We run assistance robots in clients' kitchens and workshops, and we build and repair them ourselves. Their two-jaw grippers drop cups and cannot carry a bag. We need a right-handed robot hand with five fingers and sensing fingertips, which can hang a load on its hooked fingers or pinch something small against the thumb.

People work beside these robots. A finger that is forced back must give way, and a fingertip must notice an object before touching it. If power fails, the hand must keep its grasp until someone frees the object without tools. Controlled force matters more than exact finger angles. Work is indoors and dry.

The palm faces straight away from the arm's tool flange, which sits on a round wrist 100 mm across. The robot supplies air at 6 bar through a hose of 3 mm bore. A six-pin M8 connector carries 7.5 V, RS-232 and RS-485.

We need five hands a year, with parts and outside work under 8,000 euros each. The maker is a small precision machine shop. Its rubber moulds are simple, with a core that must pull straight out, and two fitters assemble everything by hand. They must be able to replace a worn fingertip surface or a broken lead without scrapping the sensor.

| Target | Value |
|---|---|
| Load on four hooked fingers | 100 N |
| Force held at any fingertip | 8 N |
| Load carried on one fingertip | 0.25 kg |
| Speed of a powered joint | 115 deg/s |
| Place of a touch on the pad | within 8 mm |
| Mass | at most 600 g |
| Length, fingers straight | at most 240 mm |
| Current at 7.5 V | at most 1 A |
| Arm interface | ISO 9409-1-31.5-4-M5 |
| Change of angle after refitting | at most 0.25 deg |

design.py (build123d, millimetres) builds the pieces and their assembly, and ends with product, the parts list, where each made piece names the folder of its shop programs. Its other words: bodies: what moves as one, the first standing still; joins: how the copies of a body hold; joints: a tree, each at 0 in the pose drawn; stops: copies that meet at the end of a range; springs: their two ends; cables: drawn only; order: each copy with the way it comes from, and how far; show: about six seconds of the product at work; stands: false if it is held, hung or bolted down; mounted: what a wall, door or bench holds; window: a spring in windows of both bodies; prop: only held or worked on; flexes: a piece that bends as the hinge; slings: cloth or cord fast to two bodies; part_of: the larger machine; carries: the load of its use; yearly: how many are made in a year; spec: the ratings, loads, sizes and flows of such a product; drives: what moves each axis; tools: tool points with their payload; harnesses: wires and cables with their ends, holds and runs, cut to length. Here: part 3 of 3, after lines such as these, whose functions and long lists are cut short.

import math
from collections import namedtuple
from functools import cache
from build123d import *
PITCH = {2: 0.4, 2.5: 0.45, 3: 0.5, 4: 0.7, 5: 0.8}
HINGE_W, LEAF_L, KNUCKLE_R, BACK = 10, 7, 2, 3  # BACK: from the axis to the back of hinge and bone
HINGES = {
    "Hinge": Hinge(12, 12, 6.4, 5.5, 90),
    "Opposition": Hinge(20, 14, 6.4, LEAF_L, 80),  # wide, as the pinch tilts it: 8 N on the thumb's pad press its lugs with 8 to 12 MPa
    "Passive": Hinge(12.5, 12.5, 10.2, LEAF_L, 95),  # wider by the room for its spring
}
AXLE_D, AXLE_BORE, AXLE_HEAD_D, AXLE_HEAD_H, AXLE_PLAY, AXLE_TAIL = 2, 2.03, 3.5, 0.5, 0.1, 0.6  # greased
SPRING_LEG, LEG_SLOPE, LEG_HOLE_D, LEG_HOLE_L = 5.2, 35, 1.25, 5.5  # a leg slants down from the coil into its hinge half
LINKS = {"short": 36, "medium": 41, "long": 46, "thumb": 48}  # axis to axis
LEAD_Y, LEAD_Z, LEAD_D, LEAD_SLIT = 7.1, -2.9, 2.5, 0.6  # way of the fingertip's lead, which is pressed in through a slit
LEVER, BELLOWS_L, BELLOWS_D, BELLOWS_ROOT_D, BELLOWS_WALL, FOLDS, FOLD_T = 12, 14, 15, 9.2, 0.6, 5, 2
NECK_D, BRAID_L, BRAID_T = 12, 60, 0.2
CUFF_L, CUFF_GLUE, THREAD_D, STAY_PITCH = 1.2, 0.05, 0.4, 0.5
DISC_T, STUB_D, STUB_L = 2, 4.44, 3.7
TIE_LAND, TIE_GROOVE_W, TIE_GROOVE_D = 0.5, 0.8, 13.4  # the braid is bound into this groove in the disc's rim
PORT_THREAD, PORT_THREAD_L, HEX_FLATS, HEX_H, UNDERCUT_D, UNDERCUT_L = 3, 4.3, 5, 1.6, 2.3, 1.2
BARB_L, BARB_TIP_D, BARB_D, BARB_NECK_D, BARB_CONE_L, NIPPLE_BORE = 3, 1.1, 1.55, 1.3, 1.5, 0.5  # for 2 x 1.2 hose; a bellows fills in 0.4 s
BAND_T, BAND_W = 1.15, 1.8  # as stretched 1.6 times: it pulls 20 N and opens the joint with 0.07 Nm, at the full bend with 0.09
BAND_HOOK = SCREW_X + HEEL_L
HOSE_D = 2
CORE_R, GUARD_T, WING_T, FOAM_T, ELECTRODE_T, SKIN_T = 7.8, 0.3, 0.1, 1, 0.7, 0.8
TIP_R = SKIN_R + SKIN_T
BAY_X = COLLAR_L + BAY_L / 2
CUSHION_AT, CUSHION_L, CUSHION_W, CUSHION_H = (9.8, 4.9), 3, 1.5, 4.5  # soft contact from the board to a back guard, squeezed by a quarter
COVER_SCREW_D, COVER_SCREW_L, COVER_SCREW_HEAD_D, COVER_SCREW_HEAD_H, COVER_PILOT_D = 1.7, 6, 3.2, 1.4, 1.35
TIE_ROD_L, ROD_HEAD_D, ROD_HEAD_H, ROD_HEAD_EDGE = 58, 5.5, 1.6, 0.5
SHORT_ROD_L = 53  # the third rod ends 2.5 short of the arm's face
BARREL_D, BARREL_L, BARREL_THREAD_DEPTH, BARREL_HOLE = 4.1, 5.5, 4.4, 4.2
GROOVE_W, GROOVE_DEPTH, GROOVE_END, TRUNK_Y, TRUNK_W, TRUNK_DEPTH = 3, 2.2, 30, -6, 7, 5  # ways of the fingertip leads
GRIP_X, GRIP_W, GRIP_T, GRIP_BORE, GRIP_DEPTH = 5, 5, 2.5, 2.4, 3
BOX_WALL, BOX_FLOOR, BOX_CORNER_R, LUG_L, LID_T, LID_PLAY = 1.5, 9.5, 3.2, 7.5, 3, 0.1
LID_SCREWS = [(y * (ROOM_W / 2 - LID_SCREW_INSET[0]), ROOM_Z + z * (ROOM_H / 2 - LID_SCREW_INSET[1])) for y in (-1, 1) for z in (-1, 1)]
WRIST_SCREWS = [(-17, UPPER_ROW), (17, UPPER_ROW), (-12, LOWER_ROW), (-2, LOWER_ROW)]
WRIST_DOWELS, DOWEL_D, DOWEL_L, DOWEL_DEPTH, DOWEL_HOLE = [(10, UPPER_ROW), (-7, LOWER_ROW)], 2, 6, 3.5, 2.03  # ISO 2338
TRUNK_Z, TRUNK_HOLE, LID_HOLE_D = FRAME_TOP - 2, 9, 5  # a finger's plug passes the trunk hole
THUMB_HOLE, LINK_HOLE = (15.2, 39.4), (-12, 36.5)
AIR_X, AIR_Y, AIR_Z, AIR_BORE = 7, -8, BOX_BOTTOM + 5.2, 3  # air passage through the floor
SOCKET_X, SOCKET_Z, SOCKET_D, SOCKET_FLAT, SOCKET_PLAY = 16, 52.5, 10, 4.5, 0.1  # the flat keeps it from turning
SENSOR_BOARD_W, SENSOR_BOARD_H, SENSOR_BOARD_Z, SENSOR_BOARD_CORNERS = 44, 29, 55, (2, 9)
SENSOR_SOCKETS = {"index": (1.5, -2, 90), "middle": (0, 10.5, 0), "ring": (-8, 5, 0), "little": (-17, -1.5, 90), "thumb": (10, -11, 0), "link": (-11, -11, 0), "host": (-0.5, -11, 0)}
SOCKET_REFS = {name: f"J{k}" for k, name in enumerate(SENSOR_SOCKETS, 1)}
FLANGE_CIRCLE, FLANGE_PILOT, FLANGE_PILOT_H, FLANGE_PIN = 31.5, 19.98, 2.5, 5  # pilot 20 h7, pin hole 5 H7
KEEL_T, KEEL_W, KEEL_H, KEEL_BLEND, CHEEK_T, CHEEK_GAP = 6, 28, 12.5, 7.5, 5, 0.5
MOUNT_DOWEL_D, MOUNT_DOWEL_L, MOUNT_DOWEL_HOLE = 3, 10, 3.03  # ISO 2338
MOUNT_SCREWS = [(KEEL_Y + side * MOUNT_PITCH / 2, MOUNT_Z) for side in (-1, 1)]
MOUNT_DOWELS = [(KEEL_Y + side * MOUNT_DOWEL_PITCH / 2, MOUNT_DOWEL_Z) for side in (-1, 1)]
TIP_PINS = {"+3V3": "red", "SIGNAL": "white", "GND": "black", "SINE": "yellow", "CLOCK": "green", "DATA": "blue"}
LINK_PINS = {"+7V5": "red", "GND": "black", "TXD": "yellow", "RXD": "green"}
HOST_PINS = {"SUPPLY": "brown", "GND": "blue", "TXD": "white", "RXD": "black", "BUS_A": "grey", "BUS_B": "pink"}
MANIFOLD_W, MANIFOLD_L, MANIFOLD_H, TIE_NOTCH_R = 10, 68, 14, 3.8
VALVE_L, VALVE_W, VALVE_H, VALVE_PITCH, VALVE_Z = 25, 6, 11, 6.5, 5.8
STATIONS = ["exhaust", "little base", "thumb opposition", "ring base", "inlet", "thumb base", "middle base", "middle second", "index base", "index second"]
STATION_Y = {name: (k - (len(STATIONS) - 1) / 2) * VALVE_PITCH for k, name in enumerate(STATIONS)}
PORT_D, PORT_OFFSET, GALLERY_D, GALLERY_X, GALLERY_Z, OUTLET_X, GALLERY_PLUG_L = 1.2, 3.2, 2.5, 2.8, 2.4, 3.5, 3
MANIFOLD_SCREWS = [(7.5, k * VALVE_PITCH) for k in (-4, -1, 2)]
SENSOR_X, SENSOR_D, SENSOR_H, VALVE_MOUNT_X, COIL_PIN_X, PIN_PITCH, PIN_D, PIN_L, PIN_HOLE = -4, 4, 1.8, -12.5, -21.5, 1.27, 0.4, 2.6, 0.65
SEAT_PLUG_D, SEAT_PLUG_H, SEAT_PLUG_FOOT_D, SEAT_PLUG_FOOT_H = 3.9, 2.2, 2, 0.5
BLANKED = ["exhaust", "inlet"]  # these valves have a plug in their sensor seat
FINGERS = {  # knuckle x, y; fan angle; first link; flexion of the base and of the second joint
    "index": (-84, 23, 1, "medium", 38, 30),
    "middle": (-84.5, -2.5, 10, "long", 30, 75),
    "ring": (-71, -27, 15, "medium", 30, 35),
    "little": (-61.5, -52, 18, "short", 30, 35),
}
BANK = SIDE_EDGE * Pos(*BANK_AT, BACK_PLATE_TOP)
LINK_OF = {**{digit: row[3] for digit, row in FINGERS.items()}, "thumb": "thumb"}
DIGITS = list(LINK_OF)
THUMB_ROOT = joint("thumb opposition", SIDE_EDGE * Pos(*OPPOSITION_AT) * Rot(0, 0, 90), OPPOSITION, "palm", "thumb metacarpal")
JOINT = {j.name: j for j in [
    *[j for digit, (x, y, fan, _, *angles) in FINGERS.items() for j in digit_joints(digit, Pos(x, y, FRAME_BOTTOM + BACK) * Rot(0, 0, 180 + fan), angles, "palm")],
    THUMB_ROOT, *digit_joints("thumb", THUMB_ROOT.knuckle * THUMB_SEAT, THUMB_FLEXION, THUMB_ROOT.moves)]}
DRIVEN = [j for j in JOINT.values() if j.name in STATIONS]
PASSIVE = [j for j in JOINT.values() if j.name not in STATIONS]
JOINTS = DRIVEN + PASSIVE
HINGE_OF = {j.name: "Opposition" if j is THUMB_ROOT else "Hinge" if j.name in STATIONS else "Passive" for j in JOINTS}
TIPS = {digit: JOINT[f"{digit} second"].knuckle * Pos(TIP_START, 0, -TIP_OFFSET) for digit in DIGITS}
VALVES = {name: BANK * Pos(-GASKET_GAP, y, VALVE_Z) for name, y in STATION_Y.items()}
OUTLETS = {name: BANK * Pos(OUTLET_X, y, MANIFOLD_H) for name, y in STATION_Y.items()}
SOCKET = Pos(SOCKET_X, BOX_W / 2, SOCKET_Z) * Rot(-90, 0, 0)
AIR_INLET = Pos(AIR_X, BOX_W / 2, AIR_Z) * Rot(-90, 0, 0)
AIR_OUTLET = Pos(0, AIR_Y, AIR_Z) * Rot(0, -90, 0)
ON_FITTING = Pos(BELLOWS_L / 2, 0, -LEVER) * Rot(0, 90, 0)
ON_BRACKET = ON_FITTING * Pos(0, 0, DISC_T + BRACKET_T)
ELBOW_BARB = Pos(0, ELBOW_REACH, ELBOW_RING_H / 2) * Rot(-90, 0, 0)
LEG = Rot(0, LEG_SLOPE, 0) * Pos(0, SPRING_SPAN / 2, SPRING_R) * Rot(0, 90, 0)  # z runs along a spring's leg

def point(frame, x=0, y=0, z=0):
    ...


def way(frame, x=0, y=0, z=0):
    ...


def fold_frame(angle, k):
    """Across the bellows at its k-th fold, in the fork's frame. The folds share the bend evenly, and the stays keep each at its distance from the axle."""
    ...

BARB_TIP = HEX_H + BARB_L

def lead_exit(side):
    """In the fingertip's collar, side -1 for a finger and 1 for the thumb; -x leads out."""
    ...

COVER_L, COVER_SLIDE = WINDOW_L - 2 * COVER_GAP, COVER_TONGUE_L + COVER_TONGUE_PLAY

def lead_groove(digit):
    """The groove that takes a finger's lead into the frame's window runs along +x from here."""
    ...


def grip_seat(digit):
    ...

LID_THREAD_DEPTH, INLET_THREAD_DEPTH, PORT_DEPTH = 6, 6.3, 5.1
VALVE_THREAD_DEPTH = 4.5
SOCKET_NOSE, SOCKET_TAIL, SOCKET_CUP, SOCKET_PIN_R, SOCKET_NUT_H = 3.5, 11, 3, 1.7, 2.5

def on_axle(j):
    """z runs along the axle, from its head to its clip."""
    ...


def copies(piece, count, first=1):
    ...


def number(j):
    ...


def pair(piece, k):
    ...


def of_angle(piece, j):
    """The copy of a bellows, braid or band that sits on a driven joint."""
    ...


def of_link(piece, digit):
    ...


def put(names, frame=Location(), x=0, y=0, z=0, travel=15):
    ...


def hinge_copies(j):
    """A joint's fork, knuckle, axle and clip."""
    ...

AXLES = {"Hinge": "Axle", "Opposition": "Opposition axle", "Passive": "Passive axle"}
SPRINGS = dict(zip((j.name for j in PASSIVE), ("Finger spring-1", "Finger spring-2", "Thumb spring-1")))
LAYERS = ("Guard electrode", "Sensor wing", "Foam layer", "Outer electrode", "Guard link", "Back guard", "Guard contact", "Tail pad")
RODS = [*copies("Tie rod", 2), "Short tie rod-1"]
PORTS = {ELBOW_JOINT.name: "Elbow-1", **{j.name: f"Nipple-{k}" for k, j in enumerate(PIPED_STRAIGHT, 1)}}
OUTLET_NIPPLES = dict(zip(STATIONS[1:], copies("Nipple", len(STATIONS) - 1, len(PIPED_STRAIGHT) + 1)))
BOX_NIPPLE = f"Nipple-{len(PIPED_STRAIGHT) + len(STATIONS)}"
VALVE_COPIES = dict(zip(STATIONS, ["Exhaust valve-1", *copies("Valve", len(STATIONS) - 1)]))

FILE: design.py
def half_copies(j, side):
    """What a joint puts on the body of its fork (side 0) or of its knuckle (side 1)."""
    k, (fork, knuckle, axle, clip) = number(j), hinge_copies(j)
    hinge = [[fork, axle, clip], [knuckle]][side]
    if j.name in SPRINGS:
        return hinge + [pair(piece, k - len(DRIVEN))[side] for piece in ("Hinge screw", "Hinge nut")] + [[SPRINGS[j.name], f"Arbor-{k - len(DRIVEN)}"], []][side]
    return hinge + [pair(piece, k)[side] for piece in ("Bracket screw", "Bracket", "End fitting")] + [[PORTS[j.name], *(of_angle(piece, j) for piece in ("Bellows", "Braid", "Return band"))], [f"Plug-{k}"]][side]


def bodies():
    on = {"palm": [], THUMB_ROOT.moves: ["Thumb metacarpal-1"]}
    for k, digit in enumerate(DIGITS, 1):
        on[f"{digit} link"] = [of_link("Bone", digit), of_link("Sleeve", digit)]
        on[f"{digit} tip"] = [f"{piece}-{k}" for piece in ("Tip bone", "Tip core", "Tip screw", "Tip board", "Skin", "Tip cover", "Cover screw")] + [c for layer in LAYERS for c in pair(layer, k)]
    for j in JOINTS:
        on[j.on] += half_copies(j, 0)
        on[j.moves] += half_copies(j, 1)
    return on


def joins():
    rows = [[clip, axle, "snap"] for _, _, axle, clip in map(hinge_copies, JOINTS)]
    rows += [[f"Rod head-{k}", rod, "glue"] for k, rod in enumerate(RODS, 1)]
    rows += [[c, "Palm frame-1", "glue"] for c in copies("Lead grip", len(FINGERS)) + copies("Wrist dowel", len(WRIST_DOWELS))]
    rows += [["Trunk bush-1", "Box lid-1", "glue"]] + [[c, "Flange adapter-1", "glue"] for c in copies("Mount dowel", len(MOUNT_DOWELS))]
    rows += [[f"Seat plug-{k}", VALVE_COPIES[name], "glue"] for k, name in enumerate(BLANKED, 1)]
    # Every air thread is made up with anaerobic sealant
    rows += [[c, "Manifold-1", "glue"] for c in (*OUTLET_NIPPLES.values(), *copies("Gallery plug", 2))] + [[c, "Wrist box-1", "glue"] for c in (BOX_NIPPLE, "Air fitting-1")]
    for k, j in enumerate(DRIVEN, 1):
        rows += [[c, end, "glue"] for c, end in zip((PORTS[j.name], f"Plug-{k}"), pair("End fitting", k))]
        rows += [[of_angle(piece, j), end, "glue"] for piece in ("Bellows", "Braid") for end in pair("End fitting", k)]  # on the braid, it locks the binding
        rows += [[f"Pressure sensor-{k}", VALVE_COPIES[j.name], "glue"], [f"Pressure sensor-{k}", "Valve board-1", "solder"]]
    for k, digit in enumerate(DIGITS, 1):
        core, board = f"Tip core-{k}", f"Tip board-{k}"
        rows += [[of_link("Sleeve", digit), of_link("Bone", digit), "glue"], [f"Skin-{k}", core, "snap"]]
        for guard, wing, foam, _, link, back_guard, contact, tail_pad in zip(*(pair(layer, k) for layer in LAYERS)):
            rows += [[guard, core, "glue"], [wing, guard, "glue"], [foam, wing, "glue"], [back_guard, f"Tip cover-{k}", "glue"]]
            rows += [[contact, board, "solder"], [link, board, "solder"], [link, guard, "solder"]]
            # A hot bar cures anisotropic conductive epoxy film between fingers and pads, at 140 C and 1.8 MPa.
            # This film for polyester circuits asks 0.75 mm2 a contact and gaps of 0.25; the laps have 1.2 mm2 and 0.4
            rows += [[wing, board, "glue"], [tail_pad, core, "glue"]]
    return rows + [[c, "Valve board-1", "solder"] for c in VALVE_COPIES.values()]


def actuator_steps(j):
    """Each fitting is screwed to its bracket before the liner is bonded on, so that no spanner twists the rubber.
    The braid is tied on the bench, and each tie is passed through its stay, a loop spliced to length on two pins."""
    k, steps = number(j), [{"put": [of_angle("Bellows", j)]}]
    for end, half, fitting, bracket, screw in zip(("ported", "plugged"), (j.fork, j.knuckle), pair("End fitting", k), pair("Bracket", k), (PORTS[j.name], f"Plug-{k}")):
        steps += [{"group": f"{j.name} {end} end", "steps": [{"put": [fitting]}, put(bracket, half, x=1), put(screw, half, x=1)]}, put(f"@{j.name} {end} end", half, x=1)]
    return steps + [{"put": [of_angle("Braid", j)], "in_place": "tied"}]


def joint_steps(j, outer):
    """Builds a joint onto its seat; outer is the link that it carries."""
    k, sides, (fork, knuckle, axle, clip) = number(j), (j.fork, j.knuckle), hinge_copies(j)
    pinning = [put(axle, on_axle(j), z=-1, travel=25), put(clip, on_axle(j), x=-1, travel=5)]
    if j.name in SPRINGS:
        spring = {"group": f"{j.name} spring", "steps": [{"put": [SPRINGS[j.name]]}, put(f"Arbor-{k - len(DRIVEN)}", j.fork, y=1)]}
        return [{"group": f"{j.name} hinge", "steps": [{"put": [fork]}, spring, put(f"@{j.name} spring", j.fork * LEG, z=-1), put(knuckle, j.knuckle * LEG, z=1), *pinning]},
                put(f"@{j.name} hinge", j.fork, x=-1, travel=20), put(outer, j.knuckle, x=1),
                *[put(c, half, z=z) for piece, z in (("Hinge screw", 1), ("Hinge nut", -1)) for c, half in zip(pair(piece, k - len(DRIVEN)), sides)]]
    return [put(fork, j.fork, x=-1, travel=20), put(knuckle, j.knuckle, x=1), put(outer, j.knuckle, x=1),
            {"group": f"{j.name} actuator", "steps": actuator_steps(j)}, put(f"@{j.name} actuator", j.fork * Rot(0, j.angle / 2, 0), z=-1, travel=20),
            *pinning,  # the four stays are drawn up into the slot, and the axle goes through them
            *[put(c, half, z=1, travel=10) for c, half in zip(pair("Bracket screw", k), sides)],
            {"put": [of_angle("Return band", j)], "in_place": "opened"}]


def sensor_steps(digit):
    """A fingertip is built on the bench. The wings are heat-sealed to the board and tested flat; it is seated from the open back, and they are curled round the core."""
    k, tip = DIGITS.index(digit) + 1, TIPS[digit]
    guards, wings, foams, electrodes = ([put(c, tip, y=side, travel=5) for c, side in zip(pair(layer, k), (1, -1))] for layer in LAYERS[:4])
    circuit = {"group": f"{digit} circuit", "steps": [{"put": [f"Tip board-{k}"]}, put(pair("Guard contact", k), tip, z=-1), *wings]}
    return [{"put": [f"Tip core-{k}"]}, put(f"Tip bone-{k}", tip, x=-1), put(f"Tip screw-{k}", tip, z=-1), put(pair("Tail pad", k), tip, z=-1),
            *guards, circuit, put(f"@{digit} circuit", tip, z=-1, travel=20),
            *[{"put": [c], "path": [way(tip, y=-side), [10 * v for v in way(tip, z=-1)]]} for c, side in zip(pair("Guard link", k), (1, -1))], *foams, *electrodes]


def digit_steps(digit):
    base = JOINT[f"{digit} base"]
    return [*joint_steps(base, of_link("Bone", digit)), {"group": f"{digit} fingertip", "steps": sensor_steps(digit)},
            *joint_steps(JOINT[f"{digit} second"], f"@{digit} fingertip"), put(of_link("Sleeve", digit), base.knuckle, z=1, travel=8)]


def closing_steps(digit):
    """Cover and skin, once the lead is plugged in; both come off again to change it."""
    k, tip = DIGITS.index(digit) + 1, TIPS[digit]
    return [{"group": f"{digit} cover", "steps": [{"put": [f"Tip cover-{k}"]}, put(pair("Back guard", k), tip, z=1)]},
            {"put": [f"@{digit} cover"], "path": [[COVER_SLIDE * v for v in way(tip, x=-1)], [10 * v for v in way(tip, z=-1)]]},
            put(f"Cover screw-{k}", tip, z=-1, travel=10), put(f"Skin-{k}", tip, x=1, travel=36)]

def order():
    thumb = [{"put": ["Thumb root-1"]}, *joint_steps(THUMB_ROOT, "Thumb metacarpal-1"), *digit_steps("thumb")]
    bank = [{"put": ["Manifold-1"]}, put("Gallery plug-1", BANK, y=-1), put("Gallery plug-2", BANK, y=1),
            *[put(c, z=1) for c in ("Silencer-1", *OUTLET_NIPPLES.values())],
            put("Valve gasket-1", BANK, x=-1), put(list(VALVE_COPIES.values()), BANK, x=-1), put(copies("Valve screw", len(STATIONS)), BANK, x=1),
            put(copies("Pressure sensor", len(DRIVEN)) + copies("Seat plug", len(BLANKED)), z=1), put("Valve board-1", z=1), put(copies("Board screw", 2), z=1),
            put("Back plate-1", z=-1), put(copies("Manifold screw", len(MANIFOLD_SCREWS)), z=-1)]
    box = [{"put": ["Wrist box-1"]}, {"put": ["Socket-1"], "path": [[0, -8, 0], [-30, 0, 0]]}, put("Socket nut-1", y=1), put("Air fitting-1", y=1), put(BOX_NIPPLE, x=-1)]
    on_arm = [{"put": ["Flange adapter-1"]}, put(copies("Mount dowel", len(MOUNT_DOWELS)), x=1)]
    return [{"put": ["Palm frame-1"]}, put(copies("Lead grip", len(FINGERS)), z=1), *[step for digit in FINGERS for step in digit_steps(digit)],
            {"group": "thumb", "steps": thumb}, put("@thumb", z=-1, travel=100), put(copies("Root screw", 2), z=1),
            put(copies("Wrist dowel", len(WRIST_DOWELS)), x=1), put("Box lid-1", x=1), put(copies("Wrist screw", len(WRIST_SCREWS)), x=1), put(copies("Grommet", 2), x=1), put("Trunk bush-1", x=1),
            put("Sensor board-1", x=1), put(copies("Board screw", 4, 3), x=1),
            *[step for digit in DIGITS for step in closing_steps(digit)],
            {"group": "wrist box", "steps": box}, put("@wrist box", x=1, travel=35),
            *[{"put": [c], "path": [[-8.3, 0, 0], [0, math.copysign(9, y), 5], [40, 0, 0]]} for c, (y, _) in zip(copies("Lid screw", 4), LID_SCREWS)],
            put(copies("Spacer", 3), z=1), put("Palm plate-1", z=1, travel=80), put(copies("Rod head", 3), z=1), put(RODS, z=-1, travel=40),
            put(copies("Tie nut", 3), z=-1, travel=50), put(copies("Tie nut", 3, 4), z=-1),
            {"group": "valve bank", "steps": bank}, put("@valve bank", z=-1, travel=35), put(copies("Tie nut", 3, 7), z=-1),
            {"group": "adapter on the arm", "steps": on_arm}, {"put": ["@adapter on the arm"], "path": [[KEEL_T, 0, 0], [0, 0, -30]]},
            put(copies("Mount screw", len(MOUNT_SCREWS)), x=1, travel=30), put("Test ball-1", z=1, travel=50)]


# ---- Hoses and leads, with their free lengths from one end or hold to the next
HOSE_LENGTHS = {"index base": 36, "index second": 87, "middle base": 46, "middle second": 101, "ring base": 45, "little base": 52, "thumb opposition": 55, "thumb base": 58, "inlet": 49}
LEAD_LENGTHS = {"index": (20, 45, 44, 108), "middle": (20, 48, 46, 105), "ring": (20, 45, 44, 87), "little": (20, 43, 41, 95), "thumb": (20, 48, 86, 30)}
LINK_LENGTHS, HOST_LENGTH = (50, 30), 55
TRUNK_LANES = {"index": (1.4, -1.3), "middle": (1.4, 1.2), "ring": (-1.4, 1.2), "little": (-1.4, -1.3)}
HOSE_BESIDE, LOOP_X = 9.6, 19.5


def barb_root(fitting, seat):
    return seat * (ELBOW_BARB if fitting == "Elbow-1" else Pos(0, 0, HEX_H))


def barb(fitting, seat):
    root = barb_root(fitting, seat)
    return {"on": fitting, "by": "fitting", "at": point(root), "out": way(root, z=1)}


def hose(station):
    """From an actuator, or from the box's air passage, to its valve."""
    outlet, j = OUTLETS[station], JOINT.get(station)
    start = barb(PORTS[station], j.fork * ON_BRACKET) if j else barb(BOX_NIPPLE, AIR_OUTLET)
    led = []
    if station.endswith("second"):
        base = JOINT[station.replace("second", "base")]
        led = [point(base.knuckle, 8, -HOSE_BESIDE, -8), point(base.fork, 8, HOSE_BESIDE, -7), point(base.fork, 22, HOSE_BESIDE, -8)]
    elif station in ("inlet", "thumb opposition"):
        led = [point(outlet, *p) for p in {"inlet": [(10, -14, 11), (3, -5, 16)], "thumb opposition": [(21, 1, 1), (14, -2, 11), (6, -1, 15)]}[station]]
    return {"name": f"Hose {station}", "after": "Board screw-2", "ends": {"user": {**start, "after": "@valve bank"}, "valve": barb(OUTLET_NIPPLES[station], outlet)},
            "runs": [["user", HOSE_LENGTHS[station], *led, "valve"]], "cables": [{"kind": "white PU hose 2x1.2", "d": HOSE_D, "from": "user", "to": "valve"}]}


def controller_plug(name, **more):
    return {"board": "Sensor board-1", "ref": SOCKET_REFS[name], "keyed": f"marker sleeve '{name}'", **more}


def grommet_hold(k, hole):
    return {"by": f"Grommet-{k}", "at": (LID_T / 2, *hole), "along": (1, 0, 0)}


def tip_lead(digit):
    """From the fingertip's board through its collar and the sleeve, past both hinges, into the box."""
    k, base, side = DIGITS.index(digit) + 1, JOINT[f"{digit} base"], 1 if digit == "thumb" else -1
    collar, lengths = TIPS[digit] * lead_exit(side), LEAD_LENGTHS[digit]
    if digit == "thumb":
        palm, (y, z), outside, inside = grommet_hold(1, THUMB_HOLE), THUMB_HOLE, [point(base.fork, 6, -LEAD_Y - 1, -BACK), (-12, 22, 39)], []
    else:
        y, z = TRUNK_Y + TRUNK_LANES[digit][0], TRUNK_Z + TRUNK_LANES[digit][1]
        palm = {"by": f"Lead grip-{k}", "at": point(grip_seat(digit), z=GRIP_T / 2), "along": way(lead_groove(digit), x=1)}
        outside, inside = [], [(-GROOVE_END / 2, y, z), (0, y, z)]
    socket_y, socket_z, _ = SENSOR_SOCKETS[digit]
    loop = [(12, y, z), (LOOP_X, (y + socket_y) / 2, (z + SENSOR_BOARD_Z + socket_z) / 2)]
    return {"name": f"Lead {digit}", "after": "Board screw-6",
            "ends": {"tip": {"board": f"Tip board-{k}", "ref": "J1"}, "box": controller_plug(digit, fitted_in_place=digit == "thumb")},
            "holds": {"collar": {"by": f"Tip core-{k}", "at": point(collar), "along": way(collar, x=-1)},
                      "sleeve": {"by": of_link("Sleeve", digit), "at": point(base.knuckle, LINKS[LINK_OF[digit]] / 2, side * LEAD_Y, LEAD_Z), "along": way(base.knuckle, x=-1)}, "palm": palm},
            "runs": [["tip", lengths[0], "collar"], {"via": ["collar", lengths[1], "sleeve", lengths[2], *outside, "palm"], "cover": "white braid"}, ["palm", lengths[3], *inside, *loop, "box"]],
            "wires": [[f"{net}>{digit.upper()}" if net == "SIGNAL" else net, f"tip.{pin}", f"box.{pin}", f"AWG32 flex {colour}", 0.02] for pin, (net, colour) in enumerate(TIP_PINS.items(), 1)]}


def supply_wires(pins, start, end, amps):
    return [[net, f"{start}.{pin}", f"{end}.{pin}", f"AWG28 {colour}", amps if pin < 3 else 0.02] for pin, (net, colour) in enumerate(pins.items(), 1)]


def harnesses():
    link = {"name": "Valve link", "after": "Board screw-6",
            "ends": {"box": controller_plug("link", fitted_in_place=True), "valves": {"board": "Valve board-1", "ref": "J1", "after": "@valve bank"}},
            "holds": {"lid": grommet_hold(2, LINK_HOLE)},
            "runs": [{"via": ["valves", LINK_LENGTHS[0], (-28, -25, 38), (-12, -18, 41), "lid"], "cover": "braid"}, ["lid", LINK_LENGTHS[1], (12, *LINK_HOLE), (LOOP_X, -11.5, 40), "box"]],
            "wires": supply_wires(LINK_PINS, "box", "valves", 0.7)}
    cups = {str(k + 1): point(SOCKET * Rot(0, 0, 60 * k), SOCKET_PIN_R, 0, -SOCKET_TAIL - SOCKET_CUP) for k in range(len(HOST_PINS))}
    host = {"name": "Host lead", "after": "Socket nut-1",
            "ends": {"socket": {"on": "Socket-1", "by": "solder", "at": point(SOCKET, z=-SOCKET_TAIL - SOCKET_CUP), "out": way(SOCKET, z=-1), "pins": cups}, "box": controller_plug("host")},
            "runs": [["socket", HOST_LENGTH, (19.5, 5, 48), (20.5, 5.5, 38), (20.5, -1, 34.5), (20.5, -4, 39), "box"]], "wires": supply_wires(HOST_PINS, "socket", "box", 0.85)}
    return [*map(tip_lead, DIGITS), link, host, *map(hose, STATIONS[1:])]


def made(folder, material, finish, *threads, **more):
    return {"folder": folder, "material": material, "finish": finish, **({"threads": list(threads)} if threads else {}), **more}


def thread(male, d, start, end, pitch=None):
    return {"male": male, "d": d, "pitch": pitch or PITCH[d], "from": start, "to": end}


# Ties and stays are of braided UHMW polyethylene line, 0.4 thick, which breaks at 180 N
THREAD, TIE_R = {"d": THREAD_D, "finish": "grey fabric"}, (NECK_D + THREAD_D) / 2 + BRAID_T


def turn_of_thread(body, frame, radius):
    turn = [frame * Rot(0, 0, a) for a in range(0, 361, 60)]
    return {**THREAD, "through": [[body, point(at, radius), way(at, y=1)] for at in turn]}


def fold_tie(j, k):
    """Draws the braid in between two folds."""
    return turn_of_thread(j.moves, j.fork * fold_frame(j.angle, k), TIE_R)


def end_binding(body, half):
    """Binds the braid into a fitting's groove."""
    return {**turn_of_thread(body, half * ON_FITTING * Pos(0, 0, TIE_LAND + TIE_GROOVE_W / 2), (TIE_GROOVE_D + THREAD_D) / 2 + BRAID_T), "finish": "black fabric"}


def stay(j, k):
    """A loop from a fold's tie round the axle, in a lane of its own. At the full bend its two legs share up to 55 N of the bellows' bowing."""
    x, _, z = point(fold_frame(j.angle, k), -TIE_R)
    lane, reach, r = j.fork * Pos(0, (k - (FOLDS - 1) / 2) * STAY_PITCH, 0) * Rot(0, -math.degrees(math.atan2(z, x)), 0), math.hypot(x, z), (AXLE_D + THREAD_D) / 2
    leave = math.degrees(math.acos(r / reach))
    wrap = [lane * Rot(0, a, 0) for a in (leave, 90 + leave / 2, 180, 270 - leave / 2, 360 - leave)]
    return {**THREAD, "through": [[j.moves, point(lane, reach), way(wrap[0], z=-1)], *[[j.moves, point(at, r), way(at, z=-1)] for at in wrap], [j.moves, point(lane, reach), way(wrap[-1], z=-1)]]}


def span(j):
    return [-j.angle, HINGES[HINGE_OF[j.name]].range - j.angle]


def grip(seconds, **angles):
    return {"move": {(name := key.replace("_", " ")): angle - JOINT[name].angle for key, angle in angles.items()}, "seconds": seconds}


STRONG, PLAIN, BRIGHT, BLACK = "aluminium 7075-T6", "aluminium 6061-T6", "aluminium", "#161616 anodised"
ELECTRODE_COMPOUND = "conductive, silver-filled, 0.01 ohm cm"
PORT_STUD_THREAD = thread(True, PORT_THREAD, [0, 0, -UNDERCUT_L], [0, 0, -PORT_THREAD_L])
SOCKET_NAME = "circular connector M8 A, 6 pins, panel, rear mount, 30 V, 1.5 A"

product = {
    "name": "Five-finger fluidic robot hand with capacitive sensor fingertips",
    "yearly": 5,
    "pieces": {
        "Palm frame": made("palm_frame", STRONG, BRIGHT),
        "Palm plate": made("palm_plate", PLAIN, "#989898 anodised"),
        "Back plate": made("back_plate", PLAIN, BRIGHT),
        "Spacer": made("spacer", PLAIN, BRIGHT),
        "Rod head": made("rod_head", "brass C360", "nickel", thread(False, 3, [0, 0, -BARREL_L], [0, 0, BARREL_THREAD_DEPTH - BARREL_L])),
        "Lead grip": made("lead_grip", "rubber NBR", "black rubber"),
        "Thumb root": made("thumb_root", STRONG, BRIGHT),
        "Thumb metacarpal": made("thumb_metacarpal", STRONG, BRIGHT),
        **{f"{kind} {half}": made(f"{kind.lower()}_{half}", STRONG, BRIGHT) for kind in HINGES for half in ("fork", "knuckle")},
        "Arbor": made("arbor", "acetal (POM)", "white plastic"),
        "Finger spring": made("finger_spring", "spring steel", "steel"),
        "Thumb spring": made("thumb_spring", "spring steel", "steel"),
        **{f"Bone {size}": made(f"bone_{size}", STRONG, BRIGHT) for size in LINKS},
        **{f"Sleeve {size}": made(f"sleeve_{size}", "silicone", "white silicone") for size in LINKS},
        "End fitting": made("end_fitting", STRONG, BLACK, thread(False, PORT_THREAD, [0, 0, CUFF_L], [0, 0, DISC_T + STUB_L])),
        "Bracket": made("bracket", STRONG, BLACK),
        "Nipple": made("nipple", "brass C360", "nickel", PORT_STUD_THREAD),
        "Plug": made("plug", "brass C360", "nickel", PORT_STUD_THREAD),
        "Tip bone": made("tip_bone", STRONG, BRIGHT),
        "Tip core": made("tip_core", "PA12", "#8c8c8c plastic"),
        "Tip board": made("tip_board", "FR4", "green"),
        "Guard electrode": made("guard_electrode", "copper", "copper", flexible=True),
        "Back guard": made("back_guard", "copper", "tin", flexible=True),
        "Sensor wing": made("sensor_wing", "PET", "#b8742c plastic", flexible=True),  # clad on one side with 18 um of rolled, annealed copper
        "Tail pad": made("tail_pad", "foam", "light grey foam"),
        "Foam layer": made("foam_layer", "foam", "light grey foam"),
        "Outer electrode": made("outer_electrode", "silicone", "#b4b0a4 silicone", compound=ELECTRODE_COMPOUND),
        "Skin": made("skin", "silicone", "#4a4a4a silicone"),
        "Tip cover": made("tip_cover", "PA12", "#c4c4c4 plastic"),
        "Manifold": made("manifold", PLAIN, BLACK, *[thread(False, PORT_THREAD, [OUTLET_X, y, MANIFOLD_H], [OUTLET_X, y, MANIFOLD_H - PORT_DEPTH]) for y in STATION_Y.values()]),
        "Seat plug": made("seat_plug", PLAIN, BRIGHT),
        "Valve gasket": made("valve_gasket", "rubber NBR", "black rubber"),
        "Valve board": made("valve_board", "FR4", "black"),
        "Wrist box": made("wrist_box", PLAIN, BRIGHT, thread(False, PORT_THREAD, [0, AIR_Y, AIR_Z], [PORT_DEPTH, AIR_Y, AIR_Z])),
        "Box lid": made("box_lid", PLAIN, BRIGHT),
        "Sensor board": made("sensor_board", "FR4", "green"),
        "Flange adapter": made("flange_adapter", STRONG, BRIGHT),
        **{name: {"bought": f"headed pivot pin 2 g6 x {HINGES[kind].width + AXLE_PLAY:g}, grooved for DIN 6799, hardened", "material": "stainless steel", "finish": "stainless steel",
                  "grams": round(0.025 * HINGES[kind].width + 0.06, 2)} for kind, name in AXLES.items()},
        "Axle clip": {"bought": "DIN6799 1.5", "finish": "stainless steel"},
        "Wrist dowel": {"bought": "ISO2338 2x6"},
        "Mount dowel": {"bought": f"ISO2338 {MOUNT_DOWEL_D}x{MOUNT_DOWEL_L}"},
        "Mount screw": {"bought": "ISO4762 M4x12"},
        "Cover screw": {"bought": f"TAPPING {COVER_SCREW_D}x{COVER_SCREW_L}"},
        "Guard contact": {"bought": f"surface-mount grounding contact, tin-plated film on silicone foam, {CUSHION_L} x {CUSHION_W} x {CUSHION_H}", "material": "foam", "finish": "tin", "grams": 0.02},
        "Guard link": {"bought": "tinned copper wire 0.5, cut to 4", "material": "copper", "finish": "tin"},
        "Tie rod": {"bought": f"ROD M3x{TIE_ROD_L}", "finish": "stainless steel"},
        "Short tie rod": {"bought": f"ROD M3x{SHORT_ROD_L}", "finish": "stainless steel"},
        "Tie nut": {"bought": "ISO4035 M3"},
        "Root screw": {"bought": "ISO4762 M2.5x12"},
        "Bracket screw": {"bought": "ISO10642 M2x8", "finish": "zinc steel"},
        "Hinge screw": {"bought": "ISO10642 M2x6", "finish": "zinc steel"},
        "Hinge nut": {"bought": "ISO4032 M2"},
        "Tip screw": {"bought": "ISO10642 M2x5"},
        "Valve screw": {"bought": "ISO4762 M2x10", "finish": "zinc steel"},
        "Manifold screw": {"bought": "ISO4762 M2x5"},
        "Board screw": {"bought": "ISO4762 M2x5", "finish": "zinc steel"},
        "Wrist screw": {"bought": "ISO10642 M3x10"},
        "Lid screw": {"bought": "ISO10642 M2.5x8", "finish": "zinc steel"},
        **{name: {"bought": f"2/2 micro solenoid poppet valve 6 x 11 x 25, {kind}, push-button manual override, 7 bar, 7.5 V 0.5 W", "material": "PPS", "finish": "black plastic", "grams": 4.5,
                  "threads": [thread(False, 2, [0, 0, 0], [-VALVE_THREAD_DEPTH, 0, 0]), thread(False, 2, [VALVE_MOUNT_X, 0, VALVE_H / 2], [VALVE_MOUNT_X, 0, VALVE_H / 2 - VALVE_THREAD_DEPTH])]}
           for name, kind in (("Valve", "normally closed, relieving from its outlet at 7 bar"), ("Exhaust valve", "normally open"))},
        "Elbow": {"bought": "swivel barbed elbow M3, for hose 2 x 1.2, 10 bar", "material": "brass", "finish": "nickel", "grams": 1.1, "threads": [PORT_STUD_THREAD]},
        "Pressure sensor": {"bought": "pressure sensor capsule 4 mm, 10 bar, 5 V 2 mA, analogue output", "material": "stainless steel", "finish": "stainless steel", "grams": 0.15},
        "Gallery plug": {"bought": "ISO4026 M3x3"},
        "Silencer": {"bought": "sintered exhaust silencer M3", "material": "stainless steel", "finish": "stainless steel", "grams": 0.8, "threads": [PORT_STUD_THREAD]},
        "Air fitting": {"bought": "barbed pneumatic fitting M5, for hose of 3 mm bore, 10 bar", "material": "brass", "finish": "nickel", "grams": 2, "threads": [thread(True, 5, [0, 0, 0], [0, 0, -5])]},
        "Socket": {"bought": SOCKET_NAME, "material": "brass", "finish": "nickel", "grams": 6.3, "threads": [thread(True, SOCKET_D, [0, 0, -BOX_WALL], [0, 0, SOCKET_NOSE], 0.75)]},
        "Socket nut": {"bought": "panel nut M10x0.75", "material": "brass", "finish": "nickel", "grams": 1, "threads": [thread(False, SOCKET_D, [0, 0, 0], [0, 0, SOCKET_NUT_H], 0.75)]},
        "Grommet": {"bought": "rubber grommet, bore 2.5, hole 5, panel 3", "material": "rubber", "finish": "black rubber", "grams": 0.15},
        "Trunk bush": {"bought": "flanged nylon cable bush, bore 8.1, hole 9, panel 3", "material": "PA6", "finish": "black plastic", "grams": 0.1},
        # One kind each of liner, ring and sleeving, all straight or round as they come and named by the bend at which they sit
        **{f"Bellows {j.angle}": {"bought": f"straight rubber bellows, NR 40 Shore A, {FOLDS} folds, {BELLOWS_D} x {BELLOWS_L}, cuffs {BELLOWS_ROOT_D}, wall {BELLOWS_WALL}", "material": "rubber NR", "finish": "#e4e4e0 rubber", "grams": 0.95} for j in DRIVEN},
        **{f"Return band {j.angle}": {"bought": "rubber band, EPDM 70 Shore A, 13.5 inside, section 2.2 x 1.5", "material": "rubber EPDM", "finish": "white rubber", "grams": 0.19} for j in DRIVEN},
        **{f"Braid {j.angle}": {"bought": f"braided cotton sleeving, locking at {BELLOWS_D} mm inside, cut to {BRAID_L}", "material": "fabric", "finish": "#e4e4e0 fabric", "grams": 0.2} for j in DRIVEN},
        "Test ball": {"bought": "BALL 20", "finish": "blackened steel", "prop": True},
    },
    "bodies": bodies(),
    "joins": joins(),
    # Every joint turns on its steel axle; what flexes is only the bellows that drives it
    "joints": [{"name": j.name, "type": "hinge", "on": j.on, "moves": j.moves, "at": point(j.fork), "axis": way(j.fork, y=1), "range": span(j),
                **({} if j.name in SPRINGS else {"flexes": of_angle("Bellows", j)})} for j in JOINT.values()],
    "stops": [{"joint": j.name, "at": end, "between": hinge_copies(j)[1::-1]} for j in JOINTS for end in span(j)],
    "springs": [*[{"copy": of_angle("Return band", j), "from": [j.on, point(j.fork, BAND_HOOK, 0, -BACK - BAND_T / 2)], "to": [j.moves, point(j.knuckle, BAND_HOOK, 0, -BACK - BAND_T / 2)]} for j in DRIVEN],
                *[{"copy": SPRINGS[j.name], "from": [j.on, point(j.fork * LEG, z=SPRING_LEG)], "to": [j.moves, point(j.knuckle * LEG, z=SPRING_LEG)], "window": True} for j in PASSIVE]],
    # Braid and band are fast to both links and stretch with the joint, which they never stop
    "slings": [[of_angle(piece, j), j.on, j.moves] for j in DRIVEN for piece in ("Braid", "Return band")],
    "cables": [*[line(j, k + 0.5) for line in (fold_tie, stay) for j in DRIVEN for k in range(FOLDS - 1)],
               *[end_binding(body, half) for j in DRIVEN for body, half in ((j.on, j.fork), (j.moves, j.knuckle))]],
    # Of the neck's 0.81 Nm at 6 bar the band takes 0.07 when straight, which leaves 0.74. At the full bend it takes 0.09 and the stretched liner 0.11, which leaves 0.61.
    "drives": [{"joint": j.name, "by": [of_angle("Bellows", j), pair("End fitting", k)[1]], "rated": 0.6, "peak": 0.69, "speed": 115} for k, j in enumerate(DRIVEN, 1)],
    "tools": [{"on": f"Skin-{k}", "at": point(tip, BAY_X, 0, TIP_R), "payload_kg": 0.25} for k, tip in enumerate(TIPS.values(), 1)],
    # 7.5 V, 0.85 A: from the arm by the M8 socket and the host lead to the sensor board's 1 A fuse, and on by the valve link.
    # 5 V, 30 mA: regulator on the valve board, for its controller, the RS232 driver and the eight pressure sensors.
    # 3.3 V, 150 mA: regulator on the sensor board, for its FPGA and, by one lead each, the five fingertips.
    # Ten valve coils, 67 mA each: one MOSFET and flyback diode each; coils and pressure sensors are soldered into the valve board.
    # Air, 6 bar: barbed fitting, inlet hose, inlet valve, gallery, then one valve and one hose for each bellows; the tenth valve vents.
    # The arm's stop circuit cuts the 7.5 V: inlet and joint valves close, so the hand keeps its grasp, and the exhaust valve falls open.
    # Each bellows stands under its valve's seat, which lifts at 7 bar and blows off through the open gallery if a finger is forced back.
    # To let go without power, press the buttons on the valves' free ends, in the open cage: the bellows vent and the bands open the hand.
    # Compressor, regulator, shut-off and the supply's relief valve belong to the robot.
    "harnesses": harnesses(),
    "order": order(),
    "show": [
        grip(1.2, index_base=12, index_second=10, middle_base=10, middle_second=35, ring_base=8, little_base=8, thumb_opposition=30, thumb_base=0),
        grip(1.5, index_base=60, index_second=45, middle_base=55, middle_second=65, ring_base=45, little_base=40, thumb_opposition=66),
        grip(1.2, index_base=78, index_second=60, middle_base=72, middle_second=75, thumb_opposition=75, thumb_base=11),
        grip(0.8, ring_base=68, little_base=65),
        grip(1.3, **{j.name: j.angle for j in DRIVEN})],
    "carries": [{"on": [of_link("Sleeve", digit) for digit in FINGERS], "newtons": 100}],  # hook grip
    "stands": False,
    "mounted": ["Flange adapter-1", "Test ball-1"],
    "part_of": "humanoid robot arm",
    "spec": {
        "grams": 450,
        "volts": 7.5,
        "mates": [["Flange adapter-1", f"PCD {FLANGE_CIRCLE}"]],
        "loads": [{"on": f"Tip core-{k}", "newtons": 8, "way": way(tip, z=-1), "at": point(tip, BAY_X, 0, CORE_R)} for k, tip in enumerate(TIPS.values(), 1)],
        "flows": [*[{"of": "air", "bar": 6, "in": point(barb_root(PORTS[j.name], j.fork * ON_BRACKET), z=BARB_L - 1), "out": point(j.knuckle * ON_FITTING, z=1), "bore": NIPPLE_BORE} for j in DRIVEN],
                  {"of": "air", "bar": 6, "in": point(AIR_INLET, z=1), "out": point(AIR_OUTLET, z=BARB_TIP - 1), "bore": NIPPLE_BORE},
                  {"of": "air", "bar": 6, "in": point(OUTLETS["inlet"], z=BARB_TIP - 1), "out": point(VALVES["inlet"], SENSOR_X - (SENSOR_D + SEAT_PLUG_FOOT_D) / 4, 0, PORT_OFFSET + SEAT_PLUG_FOOT_H / 2), "bore": NIPPLE_BORE}],
    },
}
